**Background**

We sell household cleaning equipment online, at middle prices. Many of our customers live in flats where the outside of a window can't be reached safely. They need a window cleaning robot that they put on the glass by hand, start, and leave alone. It arrives by parcel, and a machine that falls or arrives broken comes back to us.

**Goals**

- Clean upright, framed panes, indoors or outdoors in dry weather, on dry or damp glass.
- Take no more than 5 minutes a square metre.
- Stay on the glass for at least 15 minutes after the mains fails.
- Give our 4 mm safety rope an anchorage that keeps it off the wiping surface.
- Let the user change and wash the cloth without tools.
- Obey our infrared remote from either side of the pane.
- Run for 300 hours in its life.

**Constraints**

- Size: at most 330 x 165 mm on the glass and 130 mm high, to work behind window bars.
- Mass: at most 1.35 kg, so that one hand can place it.
- Supply: our 24 V, 3.75 A adapter, with a 5.5 x 2.5 mm barrel plug and a locking collar. Working power is about 80 W.
- Controls on the body: a power switch and a start and pause button.
- It must work after a drop of 0.8 m in its carton.
- IEC 60335-1 applies.
- Volume: 50,000 a year. Cost matters, but a machine that lets go of the glass costs us more than a dearer part.
- Processes and suppliers are open.

**Design reasoning**

**Wiping and walking with the same cloth**

The robot must press on the glass hard enough to carry its weight, and still move. My first layout is a suction plate between two rubber belts, with a cloth round it. The suction is then shared between belts that pull and a cloth that drags. If the cloth takes half the force and both have a friction of 0.7, the belts have nothing left to lift the weight. The cloth would have to press lightly, and the belts would run over wiped glass.

Two round pads avoid that. One pad grips while its motor swings the body about it; the other turns and wipes; then they change over. A turning pad resists being moved sideways much less than a sliding cloth does, so the gripping pad needn't drag it along. Within 330 x 165 mm I can have two pads 148 mm across on centres 150 mm apart: 298 x 148 mm, with 2 mm between the cloths. The shell is 291 x 143 mm, so the cloths reach the frame first. The price is the corner: a 74 mm radius leaves about 31 mm unwiped along the diagonal. The buyer has yet to say whether that will do.

**How much suction**

I allow for a mass of 1.2 kg, so I hold 11.8 N. Each pad bears on a ring of about 60 mm mean radius. At 2,800 Pa the two give 2 x π x 0.06² x 2,800 = 63 N.

Turning a pad on dry glass takes 31.7 N x 0.7 x 0.06 m = 1.33 N m, plus 0.06 for seal and thrust washer: 1.39 N m. Lifting the body in a swing takes 11.8 N x 0.075 m = 0.9 N m. The wiping pad's drag turns the body too, so on the way up that pad must turn the way that helps; against the swing, the two would add up to about 2.2 N m. More suction would hold better but overload the pads' drives, so 2,800 Pa is the working point, and a pressure sensor watches it.

One fan in the middle serves both pads. Its 74 mm impeller runs at up to 22,000 rpm, a rim speed of 85 m/s. I estimate 3,400 Pa at full speed, still to be tested. The motor is a brushed 545 can rated 17 mN m at 2.2 A; the working vacuum should take about 1.7 A. A flat brushless motor would lower the machine but needs its own driver. With 130 mm allowed, I stand the 50 mm can upright in a tower that reaches 115 mm, where the exhaust cools it.

**A drive that lies down in the air**

A motor standing over each gearbox would end near z 74 mm, above a body deck that I want at 62.5. So each drive motor, a closed 385 can, lies flat and drives a worm. The ratio is 35/2 x 38/13 x 49/12 = 208.9. The motor gives 10.6 mN m x 208.9 x 0.63 = 1.4 N m at 65 rpm, against 1.39 needed. A 1 A current limit sets the peak at 1.65 N m.

The worm is turned brass on an acetal wheel. The middle gear is glass-filled nylon and the output gear acetal. At peak torque the last mesh carries 1.65 / 0.0245 = 67 N. With the robot's weight acting at the glass, the lower output bush sees about 70 N on 8 x 8 mm, or 1.1 MPa, which suits sintered bronze.

One glass-filled nylon cover holds the motor, the worm's ball bearing, both gear pins and the upper bush, so most of what sets the meshes is in one moulding. A tray, pegged to it, steadies the pins' other ends, carries the lower bush, and keeps grease in and damp out. The drive is then a unit that can be built and changed on its own.

The worm's 14° lead doesn't lock. Its efficiency is worth more to me than locking, and the controller shorts a standing motor to brake it. There are no encoders; an inertial sensor and the motor currents report swing and frame contact.

**Keeping the suction in**

Air passes through the cloth, the wheel's openings and a slot in the chassis beside each motor, then through a chamber round the closed gearboxes to the fan. The slot reaches under the edge of the can, so this air cools it. The chamber wall is moulded with the chassis; a lid on a foam gasket closes it.

The joint between chassis and turning wheel is the difficult one. A felt ring would leak through its whole thickness all round. I use a silicone ring with a 0.6 mm lip pointing outward, so outside air presses it on the wheel. Most of the suction inside it goes through a steel thrust washer instead of the lip.

The wheel is acetal for the sake of its six spring latches. They hold a polypropylene cloth ring and drive it between 36 pointed keys, so it goes on at any angle and peels off by hand. The cloth has an elastic hem.

**When the mains fails**

Four 14500 cells, 0.8 Ah at 14.8 V, feed a step-up converter that keeps the fan at 20 V. At 2.2 A from the pack they last 0.8 / 2.2 h, about 22 minutes. I estimate 2,200 Pa there, which gives 50 N and needs a friction of 11.8 / 50 = 0.24.

If the glass is slicker, the rope is the second safeguard. A 5 mm eye at each end passes through cover and chassis, and the rope leaves by a niche in the chassis' side, above the pad. It is tied round both shells, not hung on a screw.

**Boards and leads**

The main board lies over one drive and the battery at the other end. One infrared receiver looks out through the top window and one through a small pane toward the glass. The fan's plug has a 2.5 mm pitch and the drives' plugs 2 mm, so fan and drives can't be exchanged. The two drive plugs can be exchanged with each other, as can the two lamp ribbons; labels and an end-of-line test must catch that. No lead runs to a turning pad.

**Making and opening it**

At 50,000 a year the shells, gears, wheels and housings are injection moulded. That asks for even walls, mostly 2 mm in the shells and 1.4 mm in the gearboxes, with draft and rounded roots. Chassis, chamber lid, cover and tower are flame-retardant ABS, the cover and tower with a gloss, and the fan housing is flame-retardant filled nylon. Gaskets are die-cut foam; output shafts are turned from hexagon bar.

Assembly goes upward from the chassis: grommets, two finished gearboxes, lid, fan unit, battery, main board. The cover is built separately and closed with six screws from below, on harnesses long enough to lift it. Wheels, rings and cloths come last, so a worn seal is reached by one screw a wheel.

For the parcel drop, ribs in chassis and lid stand 0.4 mm off each drive motor's can. At 100 g its 75 g pull with 74 N on a mount at one end; the ribs catch it before the mount takes all the bending.

**Against the brief**

- Size: met, 298 x 148 x 115 mm.
- Mass: not shown yet. I estimate 1.1 to 1.2 kg of the 1.35 allowed; the pieces have to be added up and weighed.
- Dry and damp glass: to be tested. On dry glass a pad has 1.40 N m rated against 1.39, so a dirty cloth will use the peak rating. Above a friction of 1.59 / (31.7 x 0.06) = 0.84 the controller must lower the vacuum. The gripping pad has the same friction as the wiping one and must hold against its drag and carry the weight as well, so it may creep. The controller therefore keeps the body within 35° of level and always turns the wiping pad so that its drag holds the body up, which leaves the gripping pad up to 1.33 - 0.9 x cos 35° = 0.59 N m. An upright body gets no such help, so the robot goes sideways by slanting steps up and back down, 2 x 150 x (1 - cos 35°) = 54 mm in four swings; that may cost time.
- Speed: estimated at 4 minutes a square metre, without what the sidesteps may cost; to be tested. Crossing a 1 m pane takes (1,000 - 298) / 54 = 13 of them. Their 52 swings must fit in the minute left, at 1.15 s each, or be merged with the wiping.
- Power cut: about 22 minutes by calculation, with a new, full battery; to be tested. Grip on wet glass at 50 N is to be tested; if it slips, the converter must give the fan more than 20 V. The controller refuses to start with less than 2.2 x 0.3 = 0.66 Ah in the battery, 18 minutes' worth, because the current rises as the cells run down. The user may have to charge it first, or have a worn battery changed.
- Rope: a 4 mm rope fits the 5 mm eyes and, when taut, leaves about 14 mm over the cloth. A caught fall is to be worked out for the 4 mm bar outside the eye, then tested.
- Cloth change: met, without tools; a latch lets go at about 10 N of pull.
- Remote: a receiver faces each way; range through coated glass is to be tested.
- 300 hours: to be tested; the fan motor's brushes are the doubt. If they wear out early, a brushless motor must replace it.
- Supply: the jack fits and working power is about 80 W. With both drives at their limit the motors draw 1.7 + 2 x 1 = 3.7 A of 3.75, so the charger pauses from 3.4 A. The 0.05 A left must feed the electronics, and the fan's 1.7 A is an estimate, so near 3.75 A the controller must also lower the drives' limit; to be tested.
- Switch and button: met.
- Carton drop: to be tested. No rib catches the 158 g fan motor: at 100 g it puts 155 N x 0.025 m = 3.9 N m on four 6 x 2 mm spokes, whose stress has to be worked out first.
- IEC 60335-1: to be tested. The cover goes over battery and boards and the tower round the fan motor, and ordinary ABS there would go on burning once lit. Since the robot is left alone, both have the chassis' flame-retardant grade; that costs more, and the gloss has to be tried. The gearboxes and the tower's inserts still need such a grade.
- Volume: the processes suit 50,000 a year. Cost: not costed; to be priced before release.

design.py (build123d, millimetres) builds the pieces and their assembly, and ends with product, the parts list, where each made piece names the folder of its shop programs. Its other words: bodies: what moves as one, the first standing still; joins: how the copies of a body hold; joints: a tree, each at 0 in the pose drawn; holds_by: the pair that keeps a setting, or hand, or load; couples: gears, screws, belts and cables; cables: drawn only; order: each copy with the way it comes from, and how far; show: about six seconds of the product at work; yearly: how many are made in a year; spec: the ratings, loads, sizes and flows of such a product; drives: what moves each axis. Part 1 of 3:

FILE: design.py
"""Twin-pad window cleaning robot: pads on the glass at z = 0, window end at +y, jack at +x."""

import functools
import math

from build123d import *


WALL = 2
DRAFT = 1
RIB = 1.4
RIB_DRAFT = 0.6
CORNER_R, ROOT_R, CLOSE_R = WALL / 2, WALL / 4, WALL / 8  # inside corners: between walls, under ribs and bosses, and where another piece lies close
PAD_Y = 75
ENDS = (0, 180)  # drive B is drive A turned about the fan
UP = (Align.CENTER, Align.CENTER, Align.MIN)
DOWN = (Align.CENTER, Align.CENTER, Align.MAX)
OUTWARD = (Align.MIN, Align.CENTER)


def slope(angle):
    return math.tan(math.radians(angle))


def polar(r, angle):
    return r * math.cos(math.radians(angle)), r * math.sin(math.radians(angle))


# Shell: a stadium about two centres, each band given by radius and height
SHELL_Y = 74
BASE_R, BASE_Z = 68, 18
SKIRT_R, SKIRT_Z = 71.2, 22
SEAM_R, SEAM_Z = 71.5, 36.5
STEP_R, STEP_Z = 67.3, 42.5
CREASE_R, CREASE_Z = 63.5, 56
TOP_R, TOP_Z = 58, 62.5
BEVEL_END_R = 68  # the broad bevel runs down to the step at both ends
TOP_FILLET = 4
FLOOR_Z = BASE_Z + WALL
CEILING_Z = TOP_Z - WALL
LIP_T, LIP_H, LIP_PLAY, LIP_LEAD_IN = 1.4, 2, 0.2, 0.8

# Rope eye at each end: down through the scoop's floor and out at the side, 14 mm over the pad
EYE_Y, EYE_D = 139, 5
SCOOP_Y, SCOOP_W, SCOOP_Z, SCOOP_DRAFT = 141, 11, 40, 3
NICHE_W, NICHE_Z, EYE_ROUND = 8, 33, 0.8

# Openings in the cover
WINDOW_Y, WINDOW_L, WINDOW_W, WINDOW_BEVEL, WINDOW_SUNK = 81, 78, 32, 2, 1.5
PANE_FLANGE, PANE_T = 1.7, 1.5
SOUND_Y, SOUND_R, SOUND_D = 112, 4.5, 1.6
SOUND_DUCT_R, SOUND_DUCT_Z = 5.8, 47
BUTTON_Y, BUTTON_HOLE = -78, 12.2
RECESS_Y, RECESS_L, RECESS_W, RECESS_DEPTH = -104, 57, 18, 1.5
RECESS_Z = TOP_Z - RECESS_DEPTH
ROCKER_X, ROCKER_CUT_L, ROCKER_CUT_W = -17.5, 13.5, 8.5
JACK_X, JACK_HOLE = 19, 8.2
ROCKER_PANEL, JACK_PANEL, JACK_SEAT_D, JACK_FLATS = 1.6, 3, 14, 7

# Tower
TOWER_Z, TOWER_R, TOWER_EDGE = 115, 38.5, 4
TOWER_LEAN, TOWER_FLARE = 0.04, 0.00275  # the wall's slope at the top, and half its growth a millimetre down
TOWER_FOOT_Z = TOP_Z + 0.2
COLLAR_R, COLLAR_Z = 49.5, 65.5
SLOT_RADII, SLOT_W, SPOKE_W = (16.3, 23.6, 30.9), 2.5, 10.4
DISC_D, DISC_T = 20, 0.5
INSERT_W, INSERT_Z, INSERT_FOOT_R, INSERT_TAPER = 57, 92, 52, 3
INSERT_LAP, INSERT_LAP_T, INSERT_PLAY = 4, 1.2, 0.1
TOWER_SCREW_R, TOWER_SCREW_Z, TOWER_GATE_R = 31.5, 104, 45.1

# Thread-forming screws ST2.9 and their bosses
SCREW_D, LONG_SCREW, SHORT_SCREW = 2.9, 9.5, 8
PILOT_D, PILOT_L, CLEAR_D, BOSS_D, WELL_D, TUBE_D = 2.4, 9, 3.3, 6, 6.2, 9.2
COVER_SCREWS = [(side * x, y) for x, y in ((31, 124.5), (56, -17.5), (31, -124.5)) for side in (-1, 1)]
COVER_SCREW_Z = 46
LID_EARS = [(-38, 103, -10), (13, 131, -90), (40.5, 121.5, -90), (56, 28, 90)]  # place, and the way to the chamber wall
EAR_D = 8

# Drive motor, 385 can
MOTOR_X, MOTOR_Y, MOTOR_Z = 43, 80.5, 37
MOTOR = dict(d=27.7, length=37.8, cap=5.5, tabs=5, shaft=2.3, reach=12, boss=10, boss_h=2, screws=8, thread=2.5)
MOTOR_THREAD_L, MOTOR_SCREW = 3, 6
STOP_Y, STOP_Z, STOP_PLAY = MOTOR_Y - 28, 30, 0.4  # ribs that catch the can in a fall, and don't touch it in use

# Worm, from its hub's end; its tip runs in a 683 ball bearing, which takes the thrust both ways
PRESSURE_ANGLE = 20
WORM_MODULE, WORM_STARTS, WORM_PITCH_D, WORM_BACKLASH = 0.7, 2, 5.8, 0.2
LEAD_ANGLE = math.degrees(math.asin(WORM_STARTS * WORM_MODULE / WORM_PITCH_D))
WORM_LEAD = math.pi * WORM_PITCH_D * slope(LEAD_ANGLE)
WORM_D, WORM_ROOT_D = WORM_PITCH_D + 2 * WORM_MODULE, WORM_PITCH_D - 2.5 * WORM_MODULE
WORM_Y, WORM_THREAD, WORM_MESH, WORM_SHOULDER, WORM_L = MOTOR_Y + 3, (8, 18.5), 13, 22.5, 27.2
WORM_HUB_D, WORM_CHAMFER, THREAD_CHAMFER = 4, 0.3, 0.8
WORM_BORE, WORM_BORE_L, WORM_DRILL, WORM_DRILL_L = 2.28, 10, 2.15, 10.8
BEARING = dict(bore=3, inner=4.3, outer=4.65, outside=7, width=3)
CLIP = dict(groove=1.9, outside=4.5, width=0.5, mouth=1.6)  # DIN 6799
CLIP_AT, CLIP_GROOVE_W = WORM_SHOULDER + BEARING["width"] + 0.05, CLIP["width"] + 0.05

# Gearing: worm on the cluster gear, two spur stages by the middle gear to the output gear, 208.9 to 1
CLUSTER_TEETH = 35
FIRST_MODULE, FIRST_PINION, MIDDLE_TEETH = 0.8, 13, 38
LAST_MODULE, LAST_PINION, GEAR_TEETH = 1, 12, 49
SHIFT, THINNING = 0.35, 0.09  # in modules: the pinions' profiles are shifted out, their wheels' in
TOOTH_ROOT_R = 0.38  # in modules, as on the ISO 53 rack
SWELL = 0.1  # the nylon gear grows in damp air
CLUSTER_PITCH_D = CLUSTER_TEETH * WORM_LEAD / WORM_STARTS / math.pi
CLUSTER_LEAD = math.pi * CLUSTER_PITCH_D / slope(LEAD_ANGLE)
FIRST_CENTRES = FIRST_MODULE * (FIRST_PINION + MIDDLE_TEETH) / 2 + SWELL
LAST_CENTRES = LAST_MODULE * (LAST_PINION + GEAR_TEETH) / 2 + SWELL
PAD_AT, CLUSTER_AT = (0, PAD_Y), (MOTOR_X - (CLUSTER_PITCH_D + WORM_PITCH_D) / 2, WORM_Y + WORM_MESH)
TRAIN_SPAN = math.dist(PAD_AT, CLUSTER_AT)
LAST_ANGLE = math.degrees(math.acos(CLUSTER_AT[0] / TRAIN_SPAN) + math.acos((TRAIN_SPAN**2 + LAST_CENTRES**2 - FIRST_CENTRES**2) / (2 * TRAIN_SPAN * LAST_CENTRES)))
MIDDLE_AT = (polar(LAST_CENTRES, LAST_ANGLE)[0], PAD_Y + polar(LAST_CENTRES, LAST_ANGLE)[1])
FIRST_ANGLE = math.degrees(math.atan2(MIDDLE_AT[1] - CLUSTER_AT[1], MIDDLE_AT[0] - CLUSTER_AT[0]))
CLUSTER = dict(at=CLUSTER_AT, foot=29.5, web=34.9, top=39.4, rim=9.8, pin=22.2)
MIDDLE = dict(at=MIDDLE_AT, foot=22.1, web=29.8, top=34.3, rim=11.9, pin=17.2)
HUB_D, HUB_H, END_PLAY = 7, 0.3, 0.2
GEAR_Z, GEAR_W, GEAR_HUB_D, GEAR_RIM_R = 22.2, 7, 14.5, 20.4
PIN_D, PIN_L, PIN_PRESS, PIN_SLIP, PIN_PLAY = 4, 18, 0.04, 0.06, 0.16  # ISO 2338

# Output shaft and its bushes
SHAFT_Z, SHAFT_TOP, SHAFT_PLAY, SHAFT_CHAMFER = 8.5, 35.6, 0.06, 0.4
WHEEL_HEX, WHEEL_HEX_TOP = 7, 15.3
GEAR_HEX, GEAR_HEX_Z, GEAR_HEX_TOP = 9, 26.3, 31.6
SHAFT_THREAD, SHAFT_TAP_DRILL, SHAFT_THREAD_L, SHAFT_HOLE_L, WHEEL_SCREW = 3, 2.5, 7.5, 10.5, 8
LOWER_BUSH = dict(bore=8, outside=12, length=8, flange=16)
UPPER_BUSH = dict(bore=6, outside=10, length=4)
BUSH_FLANGE_T, BUSH_PRESS, BUSH_BOSS_D, BUSH_BOSS_Z, UPPER_BUSH_Z = 2, 0.09, 16.5, 25, 31.9
SHIM_D, SHIM_T = 14, 1  # DIN 988
SHIM_Z = BASE_Z - BUSH_FLANGE_T - SHIM_T

# Gearbox: a tray and a cover, shut against the damp air and packed with grease
CASE_WALL, CASE_FLOOR_Z, SPLIT_Z, CASE_PLAY, ROOF_PLAY = 1.4, 21.7, 28.5, 0.1, 0.6
GEAR_ROOM, MIDDLE_ROOM, CLUSTER_ROOM = (PAD_AT, 25.9, GEAR_Z + GEAR_W), (MIDDLE_AT, 16.5, MIDDLE["top"]), (CLUSTER_AT, 14.1, CLUSTER["top"])  # centre, radius, top of the gear
HUB_ROOM_D, CASE_CORNER = GEAR_HUB_D + 1.5, CASE_WALL / 2
TAB_W, TAB_T, TAB_Z, TAB_CORNER, TAB_BORE, TAB_HOLE = 15, 3.1, (25.5, 48.5), 3, 8, 2.8
TUNNEL_W, TUNNEL_Y, TUNNEL_Z = 8.6, (MOTOR_Y + TAB_T + 0.13, WORM_Y + WORM_L + 0.4), MOTOR_Z + 4
POCKET_Z, POCKET_RIB, POCKET_SLOT, POCKET_PLAY, POST_Z = 33, 1.5, 5.4, 0.03, 34.3
DRIVER_W, DRIVER_Z = 6, 32
CASE_EARS = [(-25.5, 57, 35), (-13.5, 103.5, -65), (53.5, 88, 180)]  # place, and the way to the case
CASE_PEGS = [(52.5, 94.5, 180), (-20.5, 52.5, 45)]  # the first enters a hole, the far one a slot
CASE_EAR_D, CASE_EAR_T, PEG_D, PEG_PLAY, PEG_SLOT = 7.2, 1.6, 2.5, 0.15, 0.4

# Vacuum chamber: half of its wall's centre line as x, y and corner radius
CHAMBER_X, CHAMBER_END, CHAMBER_STEP, CHAMBER_SIDE, CHAMBER_BACK = 31.5, 124.5, 114.8, 61, 35
CHAMBER = [(-CHAMBER_X, 109, 20), (-6, CHAMBER_END, 14), (17, CHAMBER_END, 12), (30, CHAMBER_STEP, 6), (50.5, CHAMBER_STEP, 5),
           (CHAMBER_SIDE, 90, 8), (CHAMBER_SIDE, CHAMBER_BACK, 4), (CHAMBER_X, CHAMBER_BACK, 4)]
CHAMBER_Z, DECK_Z = 32.1, 33.5
DECK_TOP = DECK_Z + WALL
GASKET_W, GASKET_T, LID_FLANGE = 3.2, 2, 2.9
HUMP_R, HUMP_BACK, HUMP_FRONT, HUMP_CORNER = 15.5, CHAMBER_BACK + 1.8, MOTOR_Y + 6, 4
HOOD_WALL, HOOD_PLAY, LOW_HOOD_Z = 1.6, 0.5, 37.6
HOOD_CORNER = HOOD_WALL / 2
GRID_X, GRID_Y, GRID_H = (-21, 0, 18), (56, 75, 91), 1.5
AIR_R = (10, 21)
INLET_R, INLET_ANGLES = (28.2, 35), (-50, 6)  # under the motor, which the air cools on its way to the fan
GROMMET_W, GROMMET_H, GROMMET_FLANGE, GROMMET_TAPER, GROMMET_SQUEEZE = 7, 5, 1.2, 5, 0.45
WIRE_D, RIBBON_D, LEAD_PITCH, LEAD_Z = 1.3, 0.9, 3, 29.4

# Fan
FAN_MOTOR = dict(d=35.8, length=50, cap=7, tabs=6, shaft=3.175, reach=13, boss=13, boss_h=4.5, screws=12.5, thread=3)
FAN_R, FAN_FOOT_R, FAN_FOOT_Z, FAN_TOP, FAN_SHOULDER = 39.6, 43.5, 36.9, 55, 7
FAN_COLLAR_R, FAN_COLLAR_Z, FAN_VENT_R, FAN_SPOKE_W = 23.4, 66, 18.6, 6
FAN_SCREW_R, FAN_SCREW_ANGLE, FAN_MOTOR_SCREW, FAN_MOTOR_SEAT = 47, 20, 5, 2.2
FAN_NOTCH_W, FAN_NOTCH_Z = 7, 56.5
FUNNEL_R, FUNNEL_Z, EYE_PLAY, SPIGOT_PLAY = 11.5, 38.3, 0.8, 0.2
VANES, VANE_R, VANE_Z = 8, FAN_COLLAR_R + ROOT_R, 48.6
IMPELLER_R, EYE_R, IMPELLER_Z, IMPELLER_T = 37, 13.5, 46, 1.5
IMPELLER_HUB_D, IMPELLER_HUB_Z, IMPELLER_HUB_TOP, IMPELLER_BORE = 8, 41.5, 49.5, 3.145
SHROUD_Z, SHROUD_EYE_Z, SHROUD_RIM_Z = 36.5, 39, 42
BLADES, BLADE_T, BLADE_SWEEP = 9, 1.2, 55
BLADE_PEG_R, BLADE_PEG_D = 25, 1.6

# Pad: wheel, ring and cloth
PAD_R, PAD_H, CLOTH_T, CLOTH_EDGE = 74, 15, 4, 7
HEM_R, HEM_Z, CLOTH_GRIP = 55, 7.5, 1.5
GROOVE_R, GROOVE_H, WHEEL_GAP = (37.2, 40.8), 2, 3.8  # the wheel seal's groove under the chassis, and the room over the wheel
SEAL_SQUEEZE, SEAL_LEAD_IN = 0.2, 0.7  # on each side of the wheel seal's body
SEAL_LIP_T, SEAL_LIP_ANGLE, SEAL_LIP_PRESS = 0.6, 30, 0.6  # the lip is drawn free, and the wheel bends it up by the press
WHEEL_R, WHEEL_STEP_R, WHEEL_HUB_D, WHEEL_RIB_Z = 53, 43.5, 13, 8.5
WHEEL_Z, WHEEL_HUB_Z = BASE_Z - WHEEL_GAP, SHAFT_Z - 1.8
RING_R, RING_LEDGE_Z, RING_PLAY, SEAT_Z, SEAT_CONE = 50.3, CLOTH_T + 1.8, 0.2, 14.6, 2
LATCHES, LATCH_W, LATCH_T, LATCH_BARB, LATCH_RAMP, LATCH_PLAY, CATCH_Z = 6, 5.2, 1, 0.6, 35, 0.3, 7
LATCH_R, SEAT_R = RING_R - RING_PLAY, RING_R + ROOT_R
KEYS, KEY_L, KEY_T, KEY_Z = 36, 2, 2.8, 14
POINT_ANGLE, POINT_LAND = 35, 0.3  # keys and latches are pointed, and turn the ring into place as it is pushed on
RING_RIBS, RIDGE_L, RIDGE_H = 24, 9, 0.6

# Battery, boards and sockets
BATTERY_AT, BATTERY_W, BATTERY_L = (49.4, -57), 28.6, 52
TAPE_SIZE, TAPE_T, TAPE_CORNER = (14, 48), 1, 2
BATTERY_Z = FLOOR_Z + TAPE_T
BOARD_T, BOARD_Z, BOARD_HOLE, BOARD_CORNER = 1.6, 41, 3.2, 2
BOARD_OUTLINE = [(-58, 40), (-27, 40), (-23, 51), (25, 51), (25, 77), (9, 84), (9, 131), (-24, 131), (-24, 117), (-42, 117), (-58, 94)]
BOARD_POSTS, BOARD_LID_POST = [(-53, 45), (-47, 101), (-19.5, 124.5)], (20, 56)
LAMP_L, LAMP_W, LAMP_HOLES = 46, 18, 19
LAMP_Z = 52
SIDE_LAMP_AT, SIDE_LAMP_Z = (-51, 14), 26.5
PORT_W, PORT_L, PORT_LAP, PORT_T, PORT_CORNER = 11, 22, 2.5, 1, 3
SENSOR_AT, SENSOR_W, SENSOR_H, SENSOR_PORT_D, SENSOR_PORT_L = (-20, 99), 7, 3.5, 3, 5
SENSOR_RING_CORD, SENSOR_SEAT_D, SENSOR_SEAT_Z = 1.5, 5.5, 35.2
XH = dict(pitch=2.5, end=2.45, front=2.35, back=3.4, high=7, mated=9.8)  # JST XH
PH = dict(pitch=2, end=1.95, front=1.7, back=2.8, high=6, mated=8)  # JST PH
SIDE_SOCKET_H, SIDE_SOCKET_MOUTH = 5.5, 0.9 - LAMP_W / 2  # JST PH, side entry
SOCKET_WALL, SOCKET_FLOOR = 0.7, 1.6
SOCKETS = {  # series, ways, x, y, angle; a plug fits only sockets of its own pin-out: the fan (2.6 A) has XH, the drives (1 A) have PH
    "panel": (XH, 6, -39, 45, 0),
    "battery": (XH, 3, 20, 70, 90),
    "fan": (XH, 2, -15, 56, 0),
    "drive A": (PH, 2, 8, 55.5, 0),
    "drive B": (PH, 2, -53, 76, 90),
    "lamp": (PH, 6, -30, WINDOW_Y, 90),
    "side lamp": (PH, 6, -53.5, 59, 90),
}

# Bought controls
ROCKER_L, ROCKER_W, ROCKER_RIM, ROCKER_DEPTH, ROCKER_TAB_L, ROCKER_TABS, ROCKER_TILT = 15, 10.5, 1.5, 10.5, 6, (0, 5), 11
BUTTON_HEAD_D, BUTTON_HEAD_H, BUTTON_D, BUTTON_TRAVEL = 14, 2.8, 10, 1.5
BUTTON_THREAD, BUTTON_THREAD_L, BUTTON_DEPTH = 12, 8, 12
JACK_FLANGE_D, JACK_FLANGE_H, JACK_NOSE_D, JACK_NOSE_H = 13.5, 3, 8.5, 8
JACK_THREAD, JACK_THREAD_L, JACK_DEPTH = 8, 7, 10
TAG_X, TAG_L, NUT_T = 2.5, 4, 2.5


def both_ends(*places):
    """Places at drive A and their twins at drive B."""
    return [(side * p[0], side * p[1]) for side in (1, -1) for p in places]


LID_SCREWS = both_ends(*LID_EARS)
FAN_SCREWS = [polar(FAN_SCREW_R, FAN_SCREW_ANGLE + 90 * k) for k in range(4)]
TOWER_SCREWS = [polar(TOWER_SCREW_R, 45 + 90 * k) for k in range(4)]
LAMP_SCREWS = [(0, WINDOW_Y + side * LAMP_HOLES) for side in (-1, 1)]
SIDE_LAMP_SCREWS = [(SIDE_LAMP_AT[0], SIDE_LAMP_AT[1] + side * LAMP_HOLES) for side in (-1, 1)]
BOARD_SCREWS = [*BOARD_POSTS, BOARD_LID_POST]
CASE_SCREWS = both_ends(*CASE_EARS)
PAD_AXES, MIDDLE_AXES, CLUSTER_AXES = both_ends(PAD_AT), both_ends(MIDDLE_AT), both_ends(CLUSTER_AT)


def turned(*points):
    """A solid of revolution about z from (r, z) corners."""
    with BuildPart() as solid:
        with BuildSketch(Plane.XZ):
            Polygon(*points, align=None)
        revolve(axis=Axis.Z)
    return solid.part


def peg(d, root, tip, draft=RIB_DRAFT):
    """A boss or a core pin along z, d across at its tip."""
    return turned((0, root), (d / 2 + abs(tip - root) * slope(draft), root), (d / 2, tip), (0, tip))


def pilot(mouth, bottom):
    """The tapered hole in which a thread-forming screw grips."""
    return peg(PILOT_D - 2 * abs(mouth - bottom) * slope(RIB_DRAFT), mouth, bottom)


def hoop(inner, outer, root, tip, draft=DRAFT):
    """A round wall along z with these radii at its tip."""
    grow = abs(tip - root) * slope(draft)
    return turned((inner - grow, root), (outer + grow, root), (outer, tip), (inner, tip))


def blade(length, width, root, tip, draft=RIB_DRAFT):
    """A rib or a core blade along z with these sizes at its tip."""
    grow = 2 * abs(tip - root) * slope(draft)
    with BuildPart() as solid:
        with BuildSketch(Plane.XY.offset(root)):
            Rectangle(length + grow, width + grow)
        with BuildSketch(Plane.XY.offset(tip)):
            Rectangle(length, width)
        loft(ruled=True)
    return solid.part


def inside_corners(solid, z=None):
    """The edges along which two faces meet in a sharp inside corner; with z, those that lie at that height."""
    normals, corners = {}, []
    for face in solid.faces():
        for edge in face.edges():
            if z is None or all(abs((edge @ share).Z - z) < 0.01 for share in (0, 0.5, 1)):
                normal = face.normal_at(edge @ 0.5)
                if edge in normals and normal.cross(normals[edge]).dot(edge % 0.5) < -0.3:
                    corners.append(edge)
                normals[edge] = normal
    return corners


def domed(solid, radius, end=-1):
    """The solid with the edges of its top face rounded, or with end = 0 those of its foot."""
    with BuildPart() as body:
        add(solid)
        fillet(body.faces().sort_by(Axis.Z)[end].edges(), radius)
    return body.part


def pointed(length, width, root, tip):
    """A key or latch along z that ends in a ridge along x."""
    shoulder = tip + math.copysign((width - POINT_LAND) / 2 / slope(POINT_ANGLE), root - tip)
    side = [(width / 2 + abs(shoulder - root) * slope(RIB_DRAFT), root), (width / 2, shoulder), (POINT_LAND / 2, tip)]
    with BuildPart() as solid:
        with BuildSketch(Plane.YZ):
            Polygon(*side, *[(-y, z) for y, z in reversed(side)], align=None)
        extrude(amount=length / 2, both=True)
    return solid.part


def notch(y, width, root, tip, draft=DRAFT):
    """A round-ended notch in the shell's end, from its centre at y outward, this wide at its tip."""
    with BuildPart() as solid:
        for z in (root, tip):
            with BuildSketch(Plane.XY.offset(z)), Locations((0, y + 10)):
                SlotCenterToCenter(20, width + 2 * abs(z - tip) * slope(draft), rotation=90)
        loft(ruled=True)
    return solid.part


def ears(places, d):
    """Lugs at (x, y, way), each reaching along its way to what carries it."""
    with BuildSketch() as lugs:
        with Locations(*[Location((x, y), way) for x, y, way in places]):
            Circle(d / 2)
            Rectangle(d, d, align=OUTWARD)
    return lugs.sketch


def stadium(*bands):
    """The shell's plan with these bands as its side: (radius, z), or (radius, z, corner radius)."""
    side = rounded_outline([(0, bands[0][1]), *bands, (0, bands[-1][1])])
    with BuildPart() as solid:
        with BuildSketch(Plane.XZ):
            add(side)
            mirror(about=Plane.YZ)
        extrude(amount=SHELL_Y, both=True)
        for end in (1, -1):
            with BuildSketch(Plane((0, end * SHELL_Y, 0), x_dir=(end, 0, 0), z_dir=(0, -end, 0))):
                add(side)
            revolve(axis=Axis((0, end * SHELL_Y, 0), (0, 0, 1)), revolution_arc=180)
    return solid.part


def sectors(inner, outer, spoke, count, angle=0, corner=0):
    """A ring of openings between straight spokes."""
    with BuildSketch() as ring:
        Circle(outer)
        Circle(inner, mode=Mode.SUBTRACT)
        with PolarLocations(0, count, angle):
            Rectangle(2 * outer, spoke, align=OUTWARD, mode=Mode.SUBTRACT)
        if corner:
            fillet(ring.vertices(), corner)
    return ring.sketch


def rounded_outline(corners):
    """A polygon from (x, y, corner radius); a corner without a radius stays sharp."""
    with BuildSketch() as outline:
        Polygon(*[c[:2] for c in corners], align=None)
        for x, y, radius in (corner for corner in corners if len(corner) == 3):
            fillet(outline.vertices().sort_by_distance((x, y, 0))[0], radius)
    return outline.sketch


def chamber_corners(grow):
    """The chamber wall's centre line moved outward by grow, as (x, y, corner radius), clockwise."""
    line = [(side * x, side * y, r) for side in (1, -1) for x, y, r in CHAMBER]
    corners = []
    for before, (x, y, r), after in zip(line[-1:] + line, line, line[1:] + line[:1]):
        a, b = Vector(x - before[0], y - before[1]).normalized(), Vector(after[0] - x, after[1] - y).normalized()
        out = Vector(-a.Y - b.Y, a.X + b.X) * (grow / (1 + a.dot(b)))
        corners.append((x + out.X, y + out.Y, r - grow * math.copysign(1, a.cross(b).Z)))
    return corners


def chamber_plan(grow):
    return rounded_outline(chamber_corners(grow)[::-1])


def gear_outline(module, teeth, tooth_at, shift=0, helix=0, thinning=THINNING):
    """Involute teeth across their axis, thinned for backlash and rounded at the root, one of them pointing along tooth_at."""
    stretch = 1 / math.cos(math.radians(helix))
    pitch = module * stretch * teeth / 2
    base, tip, root = pitch * math.cos(math.atan(slope(PRESSURE_ANGLE) * stretch)), pitch + (1 + shift) * module, pitch - (1.25 - shift) * module
    thickness = (math.pi / 2 + 2 * shift * slope(PRESSURE_ANGLE) - thinning) * module * stretch
    involute = lambda r: math.degrees(math.tan(a := math.acos(min(base / r, 1))) - a)
    half = lambda r: math.degrees(thickness / (2 * pitch)) + involute(pitch) - involute(r)
    radius = TOOTH_ROOT_R * module
    centre = root + radius
    if centre > math.hypot(base, radius):  # the root's round leaves the involute at this radius, and meets the root circle at this angle
        toe, heel = math.hypot(base, math.sqrt(centre**2 - base**2) - radius), half(centre) + math.degrees(radius / base)
    else:  # or it leaves the straight flank under the base circle
        toe, heel = math.sqrt(centre**2 - radius**2), half(base) + math.degrees(math.asin(radius / centre))
    start = max(base, toe)
    flank = [start + (tip - start) * share for share in (0, 0.2, 0.55, 1)]
    with BuildSketch() as outline:
        with BuildLine():
            for k in range(teeth):
                at, following = tooth_at + 360 * k / teeth, tooth_at + 360 * (k + 1) / teeth
                for side in (-1, 1):
                    Spline([polar(r, at + side * half(r)) for r in flank])
                    if start > toe:
                        Line(polar(toe, at + side * half(toe)), polar(start, at + side * half(start)))
                    RadiusArc(polar(toe, at + side * half(toe)), polar(root, at + side * heel), side * radius)
                ThreePointArc(polar(tip, at - half(tip)), polar(tip, at), polar(tip, at + half(tip)))
                ThreePointArc(polar(root, at + heel), polar(root, (at + following) / 2), polar(root, following - heel))
        make_face()
    return outline.sketch


# ---------------------------------------------------------------- cover and tower


@functools.cache
def cover_body(inset):
    """The cover's skin, or what lies inset behind it, from below the seam."""
    lean = (STEP_R - CREASE_R) / (CREASE_Z - STEP_Z)
    side_run = (CREASE_R - TOP_R) / (TOP_Z - CREASE_Z) * (TOP_Z - STEP_Z)
    lip_r = SEAM_R - WALL - LIP_PLAY
    if inset:
        foot = lip_r - LIP_T + (WALL - inset)
        lower = [(foot + 0.1, SEAM_Z - 2 * LIP_H), (foot, SEAM_Z + 2, CORNER_R)]
    else:
        lower = [(lip_r - 0.05, SEAM_Z - LIP_H), (lip_r, SEAM_Z, ROOT_R), (SEAM_R, SEAM_Z), (SEAM_R - 0.05, SEAM_Z + 0.8)]
    step_r, step_z = STEP_R - 0.95 * inset, STEP_Z - 0.4 * inset
    side_r, end_r = TOP_R + side_run - 1.3 * inset, BEVEL_END_R - 1.1 * inset
    with BuildPart() as crown:
        with BuildSketch(Plane.XY.offset(STEP_Z)):
            SlotOverall(2 * (SHELL_Y + end_r), 2 * side_r, rotation=90)
        with BuildSketch(Plane.XY.offset(TOP_Z - inset)):
            SlotCenterToCenter(2 * SHELL_Y, 2 * (TOP_R - 0.5 * inset), rotation=90)
        loft(ruled=True)
        fillet(crown.edges().group_by(Axis.Z)[-1], TOP_FILLET - inset)
        with Locations((0, 0, STEP_Z + 0.2)):
            Box(4 * SEAM_R, 6 * SHELL_Y, STEP_Z, align=DOWN)
    with BuildPart() as body:
        add(stadium(*lower, (step_r, step_z), (step_r - lean * (TOP_Z + 1 - step_z), TOP_Z + 1)))
        add(crown.part, mode=Mode.INTERSECT)
    return body.part


def tower_r(z):
    down = TOWER_Z - TOWER_EDGE - z
    return TOWER_R + TOWER_LEAN * down + TOWER_FLARE * down**2


def tower_wall(inset, low, high):
    """Three points of the tower's flaring wall."""
    return [(tower_r(z) - inset, z) for z in (low, (low + high) / 2, high)]


def tower_body(inset, foot_z=TOWER_FOOT_Z):
    top = TOWER_Z - inset
    with BuildPart() as body:
        with BuildSketch(Plane.XZ) as section:
            with BuildLine():
                wall = ThreePointArc(tower_wall(inset, COLLAR_Z, top))
                Polyline(wall @ 1, (0, top), (0, foot_z), (tower_r(COLLAR_Z) - inset + 0.08, foot_z), wall @ 0)
            make_face()
            fillet(section.vertices().group_by(Axis.Y)[-1].sort_by(Axis.X)[-1], TOWER_EDGE - inset)
        revolve(axis=Axis.Z)
    return body.part


def insert_gap(play):
    """The way for the two inserts, right across the tower."""
    foot, top = INSERT_W / 2 + play, INSERT_Z + play
    half = lambda z: foot - (z - TOP_Z) * slope(INSERT_TAPER)
    top = top if play >= 0 else INSERT_Z + 2 * INSERT_LAP
    with BuildPart() as gap:
        with BuildSketch(Plane.YZ):
            Polygon((-foot, TOP_Z), (foot, TOP_Z), (half(top), top), (-half(top), top), align=None)
        extrude(amount=TOP_R, both=True)
    return gap.part


def recess_outline(grow):
    with BuildSketch() as outline:
        with Locations((0, RECESS_Y)):
            Rectangle(RECESS_L + 2 * grow, RECESS_W + 2 * grow)
        fillet(outline.vertices().group_by(Axis.X)[0], 1.5 + grow)
        fillet(outline.vertices().group_by(Axis.X)[-1], RECESS_W / 2 + grow - 0.1)
    return outline.sketch


def tower_screw_well():
    return domed(peg(WELL_D, CEILING_Z, TOWER_SCREW_Z - WALL), CLOSE_R)


def rope_scoop():
    """The scoop in the cover's end, and the eye in its floor."""
    with BuildPart() as scoop:
        add(notch(SCOOP_Y, SCOOP_W, TOP_Z, SCOOP_Z, SCOOP_DRAFT))
        with Locations((0, EYE_Y)):
            add(peg(EYE_D, SCOOP_Z, SEAM_Z))
    return scoop.part


def make_cover():
    pane_l, pane_w = WINDOW_L - 2 * WINDOW_BEVEL, WINDOW_W - 2 * WINDOW_BEVEL
    collar_r = tower_r(COLLAR_Z) + 0.25
    with BuildPart() as inside:  # bosses, ribs and the scoops' walls
        with Locations(*COVER_SCREWS):
            add(peg(BOSS_D, TOP_Z, COVER_SCREW_Z))
        for x, y in COVER_SCREWS:
            beyond = y - max(-SHELL_Y, min(SHELL_Y, y))
            with Locations(Location((x, y), math.degrees(math.atan2(beyond, x)))), Locations((BOSS_D, 0)):
                add(blade(1.5 * BOSS_D, 1, TOP_Z, COVER_SCREW_Z + 2))
        with Locations((0, SOUND_Y)):  # leads the buzzer's sound to its holes
            add(hoop(SOUND_DUCT_R, SOUND_DUCT_R + 1, TOP_Z, SOUND_DUCT_Z))
        with PolarLocations(0, 2):
            add(notch(SCOOP_Y, SCOOP_W + 2 * WALL - 0.4, TOP_Z, SEAM_Z, SCOOP_DRAFT))
        with Locations((BATTERY_AT[0] + 4, BATTERY_AT[1])), GridLocations(0, BATTERY_L / 3, 1, 3):
            add(blade(BATTERY_W, 1, TOP_Z, BATTERY_Z + BATTERY_W + 0.4))
        add(cover_body(WALL / 2), mode=Mode.INTERSECT)
    with BuildPart() as pilots:  # cored right up to the skin, so that it doesn't sink
        with Locations(*COVER_SCREWS):
            add(pilot(COVER_SCREW_Z, CEILING_Z - 0.3))
        add(cover_body(WALL), mode=Mode.INTERSECT)
    with BuildPart() as collar:
        with BuildSketch(Plane.XZ):
            with BuildLine():
                blend = RadiusArc((COLLAR_R, TOP_Z), (collar_r + 0.6, COLLAR_Z), 4)
                Polyline(blend @ 1, (collar_r + 0.05, COLLAR_Z), (collar_r, TOP_Z), blend @ 0)
            make_face()
        revolve(axis=Axis.Z)
        add(insert_gap(INSERT_PLAY), mode=Mode.SUBTRACT)
    with BuildPart() as kerb:  # backs the inserts' feet against a gripping hand
        add(hoop(collar_r - 0.4 - RIB, collar_r - 0.4, TOP_Z, TOP_Z + RIB))
        add(insert_gap(-1), mode=Mode.INTERSECT)
    with BuildPart() as cover:
        add(cover_body(0))
        add(cover_body(WALL), mode=Mode.SUBTRACT)
        add(inside.part)
        # round roots under the screw bosses and ribs
        fillet([edge for edge in inside_corners(cover) if edge.center().Z > COVER_SCREW_Z + 2.1 and abs(edge.center().Y) < SHELL_Y + TOP_R - 1], ROOT_R)
        with Locations(*LAMP_SCREWS):
            add(peg(BOSS_D, CEILING_Z, LAMP_Z + BOARD_T))
        fillet(inside_corners(cover, CEILING_Z), CLOSE_R)
        add(collar.part)
        add(kerb.part)
        fillet([edge for edge in inside_corners(cover, TOP_Z) if edge.geom_type == GeomType.CIRCLE and edge.radius < collar_r + 0.1], CLOSE_R)
        with Locations(*TOWER_SCREWS):  # the posts that carry the tower
            add(peg(TUBE_D, TOP_Z, TOWER_SCREW_Z))
        fillet([edge for edge in inside_corners(cover, TOP_Z) if edge.geom_type == GeomType.CIRCLE and edge.radius < TUBE_D], CORNER_R)
        add(pilots.part, mode=Mode.SUBTRACT)
        with Locations(*LAMP_SCREWS):
            add(pilot(LAMP_Z + BOARD_T, CEILING_Z + 0.2), mode=Mode.SUBTRACT)
        with PolarLocations(0, 2):
            add(rope_scoop(), mode=Mode.SUBTRACT)
            add(notch(EYE_Y, NICHE_W + 2 * WALL + 1, BASE_Z, SEAM_Z), mode=Mode.SUBTRACT)  # the lip stops at the chassis' niches
        # window and sound holes
        for z, grow in ((TOP_Z, WINDOW_BEVEL), (TOP_Z - WINDOW_SUNK, 0)):
            with BuildSketch(Plane.XY.offset(z)), Locations((0, WINDOW_Y)):
                SlotOverall(pane_l + 2 * grow, pane_w + 2 * grow)
        loft(ruled=True, mode=Mode.SUBTRACT)
        with BuildSketch(Plane.XY.offset(TOP_Z + CORNER_R)):
            with Locations((0, WINDOW_Y)):
                SlotOverall(pane_l, pane_w)
            with Locations((0, SOUND_Y)):
                Circle(SOUND_D / 2)
                with PolarLocations(SOUND_R, 6, 90):
                    Circle(SOUND_D / 2)
            with Locations((0, BUTTON_Y)):
                Circle(BUTTON_HOLE / 2)
            Circle(FAN_COLLAR_R + WALL + 0.8)
        extrude(amount=-WALL - 2 * CORNER_R, mode=Mode.SUBTRACT)
        # recess for rocker and jack
        with BuildSketch(Plane.XY.offset(RECESS_Z - WALL)):
            add(recess_outline(RIB))
        extrude(amount=WALL)
        with Locations((JACK_X, RECESS_Y)):
            add(peg(JACK_SEAT_D, RECESS_Z - WALL, RECESS_Z - JACK_PANEL, 30))
        fillet([*inside_corners(cover, CEILING_Z), *inside_corners(cover, RECESS_Z - WALL)], ROOT_R)
        for z, grow in ((TOP_Z, 0), (RECESS_Z, -0.6)):
            with BuildSketch(Plane.XY.offset(z)):
                add(recess_outline(grow))
        loft(ruled=True, mode=Mode.SUBTRACT)
        with Locations((ROCKER_X, RECESS_Y, RECESS_Z - ROCKER_PANEL)):
            Box(ROCKER_L + 2, ROCKER_W, WALL, align=DOWN, mode=Mode.SUBTRACT)
        with BuildSketch(Plane.XY.offset(RECESS_Z)):
            with Locations((JACK_X, RECESS_Y)):  # the flats hold the jack while the plug's collar is screwed on
                Circle(JACK_HOLE / 2)
                Rectangle(JACK_HOLE, JACK_FLATS + 0.2, mode=Mode.INTERSECT)
            with Locations((ROCKER_X, RECESS_Y)):
                Rectangle(ROCKER_CUT_L + 0.2, ROCKER_CUT_W)
        extrude(amount=-JACK_PANEL, mode=Mode.SUBTRACT)
        # a pocket under the tower's gate mark, and the wells in its posts
        with Locations((0, TOWER_GATE_R, TOP_Z)):
            Box(4, WALL + 0.3, 0.6, align=DOWN, mode=Mode.SUBTRACT)
        with Locations(*TOWER_SCREWS):
            add(tower_screw_well(), mode=Mode.SUBTRACT)
            add(peg(CLEAR_D, CEILING_Z, TOWER_SCREW_Z, 0), mode=Mode.SUBTRACT)
    return cover.part


def make_tower():
    with BuildPart() as tower:
        add(tower_body(0))
        add(tower_body(WALL, TOP_Z - 1), mode=Mode.SUBTRACT)
        add(insert_gap(0), mode=Mode.SUBTRACT)
        with BuildSketch(Plane.XY.offset(TOWER_Z)):
            for radius in SLOT_RADII:
                add(sectors(radius - SLOT_W / 2, radius + SLOT_W / 2, SPOKE_W, 4, 45))
        extrude(amount=-WALL, mode=Mode.SUBTRACT)
        with Locations((0, 0, TOWER_Z)):
            Cylinder(DISC_D / 2 + 0.2, DISC_T, align=DOWN, mode=Mode.SUBTRACT)
        with Locations(*TOWER_SCREWS):
            add(peg(BOSS_D, TOWER_Z - WALL, TOWER_SCREW_Z))
            add(pilot(TOWER_SCREW_Z, TOWER_Z - WALL), mode=Mode.SUBTRACT)
    return tower.part


def make_tower_insert():
    blend_z, top = COLLAR_Z + 3, INSERT_Z - INSERT_PLAY
    lap = WALL + INSERT_PLAY
    with BuildPart() as insert:
        with BuildSketch(Plane.XZ):
            with BuildLine():
                face = ThreePointArc(tower_wall(0, blend_z, top))
                back = ThreePointArc(tower_wall(WALL, blend_z, top - 2 * INSERT_LAP))
                lap_face = ThreePointArc(tower_wall(lap, top, top + INSERT_LAP))
                lap_back = ThreePointArc(tower_wall(lap + INSERT_LAP_T, top - INSERT_LAP / 2, top + INSERT_LAP))
                blend = RadiusArc((INSERT_FOOT_R, TOP_Z + 1.1), face @ 0, 9)
                Polyline(back @ 0, (tower_r(COLLAR_Z), TOP_Z + 1.5), (tower_r(COLLAR_Z) + 0.3, TOP_Z), (INSERT_FOOT_R + 0.1, TOP_Z), blend @ 0)
                Line(face @ 1, lap_face @ 0)
                Line(lap_face @ 1, lap_back @ 1)
                Line(lap_back @ 0, back @ 1)
            make_face()
        revolve(axis=Axis.Z)
        add(insert_gap(-INSERT_PLAY), mode=Mode.INTERSECT)
        split(bisect_by=Plane.YZ)
    return insert.part


def make_grille_disc():
    with BuildPart() as disc:
        Cylinder(DISC_D / 2, DISC_T, align=UP)
    return disc.part


def make_window():
    """Origin under the middle of the pane."""
    length, width = WINDOW_L - 2 * WINDOW_BEVEL, WINDOW_W - 2 * WINDOW_BEVEL
    with BuildPart() as window:
        with BuildSketch():
            SlotOverall(length + 2 * PANE_FLANGE, width + 2 * PANE_FLANGE)
        extrude(amount=PANE_T)
        with BuildSketch(Plane.XY.offset(PANE_T)):
            SlotOverall(length - 0.3, width - 0.3)
        extrude(amount=WALL - WINDOW_SUNK)
    return window.part


# ---------------------------------------------------------------- chassis and chamber


def chassis_body(inset):
    """The chassis' skin, or what lies inset behind it, with round corners and a lead-in for the cover's lip."""
    if not inset:
        return stadium((BASE_R, BASE_Z), (SKIRT_R, SKIRT_Z), (SEAM_R, SEAM_Z))
    rim_r = SEAM_R - inset
    return stadium((BASE_R - 0.5 * inset, BASE_Z + inset, CORNER_R), (SKIRT_R - inset, SKIRT_Z + 0.35 * inset, CORNER_R),
                   (rim_r, SEAM_Z - LIP_LEAD_IN), (rim_r + LIP_LEAD_IN / 2, SEAM_Z), (rim_r + LIP_LEAD_IN / 2, SEAM_Z + 1))


def cover_screw_well():
    return domed(peg(WELL_D, BASE_Z, COVER_SCREW_Z - WALL), CLOSE_R)


def rope_niche():
    """The rope leaves the eye by this niche's side and is tied round the bar that cover and chassis make together."""
    with BuildPart() as niche:
        add(domed(notch(EYE_Y, NICHE_W, BASE_Z, NICHE_Z), ROOT_R))
        with Locations((0, EYE_Y)):
            add(peg(EYE_D, NICHE_Z, SEAM_Z))
            add(peg(EYE_D, NICHE_Z, NICHE_Z + EYE_ROUND, 45))
    return niche.part


def dowel_hole(d):
    """Takes a boss of the gearbox."""
    r = d / 2 + CASE_PLAY
    return turned((0, BASE_Z), (r, BASE_Z), (r, FLOOR_Z - 0.5), (r + 0.5, FLOOR_Z), (0, FLOOR_Z))


def grommet_outline(grow):
    """The notch for the motor leads, seen along y, hanging from its top edge."""
    with BuildSketch() as outline:
        Trapezoid(GROMMET_W + 2 * grow, GROMMET_H + grow, 90 - GROMMET_TAPER, rotation=180, align=(Align.CENTER, Align.MIN))
        fillet(outline.vertices().group_by(Axis.Y)[0], 1 + grow)
    return outline.sketch


def make_chassis():
    wall_h = CHAMBER_Z - FLOOR_Z
    wall_grow = wall_h * slope(RIB_DRAFT)
    bay_w = CHAMBER_SIDE - CHAMBER_X
    with BuildPart() as chamber:
        for side, mode in ((1, Mode.ADD), (-1, Mode.SUBTRACT)):
            with BuildSketch(Plane.XY.offset(FLOOR_Z)):
                add(chamber_plan(side * WALL / 2))
            with BuildSketch(Plane.XY.offset(CHAMBER_Z)):
                add(chamber_plan(side * (WALL / 2 - wall_grow)))
            loft(ruled=True, mode=mode)
        for side in (1, -1):
            with BuildSketch(Plane.XZ.offset(-side * CHAMBER_BACK)), Locations((side * MOTOR_X, CHAMBER_Z)):
                add(grommet_outline(0))
            extrude(amount=WALL, both=True, mode=Mode.SUBTRACT)
    with BuildPart() as stop:
        with Locations((CHAMBER_X + bay_w / 2, STOP_Y)):
            add(blade(bay_w, RIB, FLOOR_Z, STOP_Z))
        with Locations((MOTOR_X, STOP_Y, MOTOR_Z)):
            Cylinder(MOTOR["d"] / 2 + STOP_PLAY, 2 * RIB, rotation=(90, 0, 0), mode=Mode.SUBTRACT)
    with BuildPart() as rim:
        with PolarLocations(0, 2):
            add(notch(EYE_Y, NICHE_W + 2 * WALL, BASE_Z, SEAM_Z))
        for end in ENDS:
            with Locations(Rot(Z=end)), Locations((0, SHELL_Y)), PolarLocations(SEAM_R - 3, 4, 18, 192):
                add(domed(blade(4, 1, BASE_Z, SEAM_Z - LIP_H - 0.5), CLOSE_R))
        add(chassis_body(WALL / 2), mode=Mode.INTERSECT)
    with BuildPart() as chassis:
        add(chassis_body(0))
        add(chassis_body(WALL), mode=Mode.SUBTRACT)
        add(rim.part)
        fillet(inside_corners(chassis), ROOT_R)
        add(chamber.part)
        fillet(inside_corners(chassis, FLOOR_Z), CORNER_R)
        with PolarLocations(0, 2):
            add(stop.part)
        fillet(inside_corners(chassis), ROOT_R)
        # air inlets, the grooves for the wheel seals and the holes that place the gearboxes
        with BuildSketch(Plane.XY.offset(BASE_Z)), PolarLocations(0, 2), Locations(PAD_AT):
            SlotArc(CenterArc((0, 0), sum(INLET_R) / 2, INLET_ANGLES[0], INLET_ANGLES[1] - INLET_ANGLES[0], mode=Mode.PRIVATE), INLET_R[1] - INLET_R[0])
        extrude(amount=WALL, mode=Mode.SUBTRACT)
        with Locations(*PAD_AXES):
            add(hoop(GROOVE_R[0] - RIB, GROOVE_R[0], BASE_Z, BASE_Z - GROOVE_H))
            add(hoop(GROOVE_R[1], GROOVE_R[1] + RIB, BASE_Z, BASE_Z - GROOVE_H))
            fillet(inside_corners(chassis, BASE_Z), ROOT_R)
            add(dowel_hole(BUSH_BOSS_D), mode=Mode.SUBTRACT)
        with Locations(*MIDDLE_AXES):
            add(dowel_hole(HUB_D), mode=Mode.SUBTRACT)
        # screw bosses and rope niches
        for places, top in ((CASE_SCREWS, SPLIT_Z - CASE_EAR_T), (LID_SCREWS, DECK_Z), (BOARD_POSTS, BOARD_Z), (SIDE_LAMP_SCREWS, SIDE_LAMP_Z)):
            with Locations(*places):
                add(peg(BOSS_D, FLOOR_Z, top))
                add(pilot(top, max(top - PILOT_L, FLOOR_Z - 0.6)), mode=Mode.SUBTRACT)
                if top - PILOT_L > FLOOR_Z:  # tall bosses are cored from below
                    add(domed(peg(CLEAR_D, BASE_Z, top - PILOT_L - RIB), ROOT_R), mode=Mode.SUBTRACT)
        with Locations(*COVER_SCREWS):
            add(peg(TUBE_D, FLOOR_Z, COVER_SCREW_Z))
            add(cover_screw_well(), mode=Mode.SUBTRACT)
            add(peg(CLEAR_D, BASE_Z, COVER_SCREW_Z, 0), mode=Mode.SUBTRACT)
        with PolarLocations(0, 2):
            add(rope_niche(), mode=Mode.SUBTRACT)
        # end stops for the battery, and the opening toward the glass for the second receiver
        with Locations(BATTERY_AT), GridLocations(0, BATTERY_L + RIB + 1, 1, 2):
            add(blade(BATTERY_W / 2, RIB, FLOOR_Z, FLOOR_Z + 8))
        fillet(inside_corners(chassis, FLOOR_Z), ROOT_R)
        with BuildSketch(Plane.XY.offset(FLOOR_Z)), Locations(SIDE_LAMP_AT):
            RectangleRounded(PORT_W, PORT_L, 2)
        extrude(amount=-WALL, mode=Mode.SUBTRACT)
        with BuildSketch(Plane.XY.offset(FLOOR_Z)), Locations(SIDE_LAMP_AT):
            RectangleRounded(PORT_W + 2 * PORT_LAP + 0.6, PORT_L + 2 * PORT_LAP + 0.6, PORT_CORNER + 0.3)
        extrude(amount=-PORT_T / 2, mode=Mode.SUBTRACT)
    return chassis.part


def hump(grow):
    """The room over a drive motor, or the skin that lies grow outside it."""
    radius, back, front = HUMP_R + grow, HUMP_BACK - grow, HUMP_FRONT + grow
    (x, z), drop = polar(radius, DRAFT), DECK_Z - MOTOR_Z
    foot = x + (z - drop) * slope(DRAFT)
    with BuildPart() as solid:
        with BuildSketch(Plane.XZ.offset(-front - 1)), Locations((MOTOR_X, MOTOR_Z)):
            with BuildSketch(mode=Mode.PRIVATE) as arch:
                with BuildLine():
                    ThreePointArc((x, z), (0, radius), (-x, z))
                    Polyline((-x, z), (-foot, drop), (foot, drop), (x, z))
                make_face()
            add(arch.sketch)
        extrude(amount=front - back + 2)
        with BuildSketch(Plane.XY.offset(DECK_Z)), Locations((MOTOR_X, (front + back) / 2)):
            RectangleRounded(2 * radius + 1, front - back, HUMP_CORNER + grow)
        extrude(amount=radius - drop + 1, taper=DRAFT, mode=Mode.INTERSECT)
        fillet([edge for edge in solid.edges() if edge.center().Z > MOTOR_Z + radius / 2], HOOD_CORNER + grow)
    return solid.part


def hood(grow):
    """The room over a gearbox, or the skin that lies grow outside it."""
    out = CASE_WALL + HOOD_PLAY + grow
    hub_d, corner = HUB_ROOM_D + 2 * out, HOOD_CORNER + grow
    with BuildPart() as tunnel:
        with BuildSketch(Plane.XY.offset(DECK_Z)), Locations((MOTOR_X, sum(TUNNEL_Y) / 2)):
            RectangleRounded(TUNNEL_W + 2 * out + 0.3, TUNNEL_Y[1] - TUNNEL_Y[0] + 2 * out + 0.3, 1.2 + grow)
        extrude(amount=TUNNEL_Z + out - DECK_Z, taper=DRAFT)
    with BuildPart() as low:
        for at, d in ((MIDDLE_AT, 2 * (MIDDLE_ROOM[1] + out)), (PAD_AT, hub_d)):
            with Locations(at):
                add(peg(d, DECK_Z, LOW_HOOD_Z + grow, DRAFT))
        with Locations(Location(PAD_AT, LAST_ANGLE)), Locations((LAST_CENTRES / 2, 0)):
            add(blade(LAST_CENTRES, hub_d - 3, DECK_Z, LOW_HOOD_Z + grow, DRAFT))
        fillet(inside_corners(low), CORNER_R + HOOD_WALL - grow)
    with BuildPart() as solid:
        with Locations(CLUSTER_AT):
            add(domed(peg(2 * (CLUSTER_ROOM[1] + out), DECK_Z, CLUSTER["top"] + ROOF_PLAY + out, DRAFT), corner))
        add(domed(tunnel.part, corner))
        add(domed(low.part, corner))
    return solid.part


def funnel_bore():
    return turned((0, DECK_Z), (FUNNEL_R + 2.5, DECK_Z), (FUNNEL_R + 0.8, DECK_Z + 1), (FUNNEL_R + 0.1, DECK_TOP + 0.5), (FUNNEL_R, FUNNEL_Z), (0, FUNNEL_Z))

def make_chamber_lid():
    fan_boss_z, board_boss_z = FAN_FOOT_Z + WALL - LONG_SCREW - 0.8, BOARD_Z + BOARD_T - SHORT_SCREW - 0.7
    lip_z = CHAMBER_Z + 0.1
    with BuildPart() as room:
        add(hump(0))
        with Locations((MOTOR_X, STOP_Y)):
            add(blade(HUMP_R, RIB, MOTOR_Z + 2 * HUMP_R, MOTOR_Z + HUMP_R / 2), mode=Mode.SUBTRACT)
        with Locations((MOTOR_X, STOP_Y, MOTOR_Z)):
            Cylinder(MOTOR["d"] / 2 + STOP_PLAY, 2 * RIB, rotation=(90, 0, 0))
        with Locations((0, 0, DECK_Z)):
            Box(4 * SEAM_R, 6 * SHELL_Y, DECK_Z, align=DOWN, mode=Mode.SUBTRACT)
        add(hood(0))
    with BuildPart() as lip:  # round the gasket
        with BuildSketch(Plane.XY.offset(lip_z)):
            add(chamber_plan(LID_FLANGE))
        extrude(amount=DECK_Z + WALL / 2 - lip_z)
        with BuildSketch(Plane.XY.offset(lip_z)):
            add(chamber_plan(GASKET_W / 2 + 0.1))
        extrude(amount=DECK_Z - lip_z, mode=Mode.SUBTRACT)
        fillet(inside_corners(lip, DECK_Z), CLOSE_R)
    with BuildPart() as grid:  # ribs over the output gear, on their patch of the deck
        middle, span = ((GRID_X[0] + GRID_X[-1]) / 2, (GRID_Y[0] + GRID_Y[-1]) / 2), (GRID_X[-1] - GRID_X[0] + RIB, GRID_Y[-1] - GRID_Y[0] + RIB)
        with Locations((*middle, DECK_TOP)):
            Box(span[0] + WALL, span[1] + WALL, WALL / 2, align=DOWN)
        with BuildSketch(Plane.XY.offset(DECK_TOP)) as bars:
            with Locations(*[(x, middle[1]) for x in GRID_X]):
                Rectangle(RIB, span[1])
            with Locations(*[(middle[0], y) for y in GRID_Y]):
                Rectangle(span[0], RIB)
            fillet(bars.vertices(), CORNER_R)
        extrude(amount=GRID_H)
        fillet(inside_corners(grid), ROOT_R)
    with BuildPart() as lid:
        with BuildSketch(Plane.XY.offset(DECK_Z)):
            add(chamber_plan(LID_FLANGE))
            Circle(FAN_FOOT_R + 0.5)
            with PolarLocations(FAN_SCREW_R, 4, FAN_SCREW_ANGLE):
                Circle(EAR_D / 2 + 0.3)
            with PolarLocations(0, 2):
                add(ears(LID_EARS, EAR_D))
        extrude(amount=WALL)
        fillet(inside_corners(lid), CORNER_R)
        # funnel and spigot for the fan, and the bosses of fan, board and pressure sensor
        add(turned((0, DECK_TOP), (EYE_R - EYE_PLAY, DECK_TOP), (EYE_R - EYE_PLAY - 0.05, FUNNEL_Z), (0, FUNNEL_Z)))
        add(hoop(FAN_R - SPIGOT_PLAY - RIB, FAN_R - SPIGOT_PLAY - 0.05, DECK_TOP, FAN_FOOT_Z + WALL))
        with Locations(*FAN_SCREWS):
            add(peg(BOSS_D, DECK_TOP, FAN_FOOT_Z))
            add(peg(BOSS_D, DECK_Z, fan_boss_z - RIB))
        with Locations(BOARD_LID_POST):
            add(peg(BOSS_D, DECK_Z, board_boss_z - RIB))
        with Locations(SENSOR_AT):
            add(peg(SENSOR_SEAT_D + 3, DECK_TOP, BOARD_Z - SENSOR_H - 0.3))
        fillet(inside_corners(lid), ROOT_R)
        with PolarLocations(0, 2):
            add(hump(HOOD_WALL))
            add(hood(HOOD_WALL))
        fillet(inside_corners(lid), HOOD_CORNER)
        add(lip.part)
        with PolarLocations(0, 2):
            add(grid.part)
            add(room.part, mode=Mode.SUBTRACT)
        with Locations(BOARD_LID_POST):
            add(peg(BOSS_D, DECK_TOP, BOARD_Z))
            add(pilot(BOARD_Z, board_boss_z), mode=Mode.SUBTRACT)
        add(funnel_bore(), mode=Mode.SUBTRACT)
        with Locations(*FAN_SCREWS):
            add(pilot(FAN_FOOT_Z, fan_boss_z), mode=Mode.SUBTRACT)
        with Locations(*LID_SCREWS):
            add(peg(CLEAR_D, DECK_Z, DECK_TOP, 0), mode=Mode.SUBTRACT)
        with Locations(SENSOR_AT):  # seat for the pressure sensor's O-ring
            add(peg(SENSOR_SEAT_D, BOARD_Z, SENSOR_SEAT_Z, 0), mode=Mode.SUBTRACT)
            add(peg(SENSOR_PORT_D + 0.5, BOARD_Z, DECK_Z, 0), mode=Mode.SUBTRACT)
    return lid.part


def make_lid_gasket():
    with BuildPart() as gasket:
        with BuildSketch():
            add(chamber_plan(GASKET_W / 2))
            add(chamber_plan(-GASKET_W / 2), mode=Mode.SUBTRACT)
        extrude(amount=GASKET_T)
    return gasket.part


def make_lead_grommet():
    """Origin on the wall's centre line at its top; its waist is squeezed in the notch, and its holes grip the leads."""
    with BuildPart() as grommet:
        with BuildSketch():
            add(grommet_outline(GROMMET_SQUEEZE))
        extrude(amount=WALL / 2, both=True)
        with BuildSketch(Plane.XY.offset(WALL / 2), Plane.XY.offset(-WALL / 2 - GROMMET_FLANGE)):
            add(grommet_outline(GROMMET_FLANGE))
        extrude(amount=GROMMET_FLANGE)
        with Locations((0, LEAD_Z - CHAMBER_Z)), GridLocations(LEAD_PITCH, 0, 2, 1):
            Hole(WIRE_D / 2 - 0.05)
    return grommet.part


def make_floor_window():
    with BuildPart() as pane:
        with BuildSketch():
            RectangleRounded(PORT_W + 2 * PORT_LAP, PORT_L + 2 * PORT_LAP, PORT_CORNER)
        extrude(amount=PORT_T)
    return pane.part


def make_battery_tape():
    with BuildPart() as tape:
        with BuildSketch():
            RectangleRounded(*TAPE_SIZE, TAPE_CORNER)
        extrude(amount=TAPE_T)
    return tape.part


# ---------------------------------------------------------------- fan


def fan_cup(grow):
    """The room round the impeller, or the skin that lies grow outside it."""
    top = FAN_TOP - WALL + grow
    with BuildPart() as cup:
        add(peg(2 * (FAN_R + grow - 0.3), FAN_FOOT_Z, top, DRAFT))
        fillet(cup.edges().filter_by(GeomType.CIRCLE).sort_by(Axis.Z)[-1], FAN_SHOULDER - WALL + grow)
    return cup.part


def make_fan_housing():
    with BuildPart() as vanes:  # they take the swirl out of the air on its way in to the vents
        with PolarLocations((VANE_R + FAN_R + 1) / 2, VANES):
            add(blade(FAN_R + 1 - VANE_R, BLADE_T, FAN_TOP, VANE_Z))
        add(fan_cup(WALL / 2), mode=Mode.INTERSECT)
    with BuildPart() as housing:
        with BuildSketch(Plane.XY.offset(FAN_FOOT_Z)):
            Circle(FAN_FOOT_R)
            with PolarLocations(FAN_SCREW_R, 4, FAN_SCREW_ANGLE):
                Circle(EAR_D / 2)
                Rectangle(EAR_D, EAR_D, align=(Align.MAX, Align.CENTER))
                Circle(CLEAR_D / 2, mode=Mode.SUBTRACT)
        extrude(amount=WALL)
        add(fan_cup(WALL))
        add(fan_cup(0), mode=Mode.SUBTRACT)
        fillet(inside_corners(housing, FAN_FOOT_Z + WALL), CORNER_R)
        add(vanes.part)
        add(hoop(FAN_COLLAR_R + 0.2, FAN_COLLAR_R + 0.2 + RIB, FAN_TOP, FAN_COLLAR_Z))
        fillet(inside_corners(housing), ROOT_R)
        with GridLocations(2 * FAN_MOTOR["screws"], 0, 2, 1):
            add(peg(BOSS_D + 1, FAN_TOP - WALL, FAN_TOP - FAN_MOTOR_SEAT, 0))
        with Locations((0, FAN_COLLAR_R)):  # way for the motor's leads
            add(domed(blade(FAN_NOTCH_W, 6, FAN_COLLAR_Z, FAN_NOTCH_Z, 3), CORNER_R, 0), mode=Mode.SUBTRACT)
        with BuildSketch(Plane.XY.offset(FAN_TOP)):
            add(sectors(FAN_VENT_R, FAN_COLLAR_R - 0.6, FAN_SPOKE_W, 4, corner=CORNER_R))
            Circle(FAN_MOTOR["boss"] / 2 + 0.1)
            with GridLocations(2 * FAN_MOTOR["screws"], 0, 2, 1):
                Circle(FAN_MOTOR["thread"] / 2 + 0.2)
        extrude(amount=-FAN_MOTOR_SEAT, mode=Mode.SUBTRACT)
    return housing.part


def make_fan_gasket():
    with BuildPart() as gasket:
        with BuildSketch():
            Circle(FAN_FOOT_R)
            Circle(FAN_R, mode=Mode.SUBTRACT)
        extrude(amount=GASKET_T)
    return gasket.part


def blade_point(r):
    """Backward-swept blades: the middle line at radius r."""
    return polar(r, -BLADE_SWEEP * (r - EYE_R) / (IMPELLER_R - EYE_R))


def shroud_z(r):
    return SHROUD_EYE_Z + (SHROUD_RIM_Z - SHROUD_EYE_Z) * (r - EYE_R) / (IMPELLER_R - EYE_R)
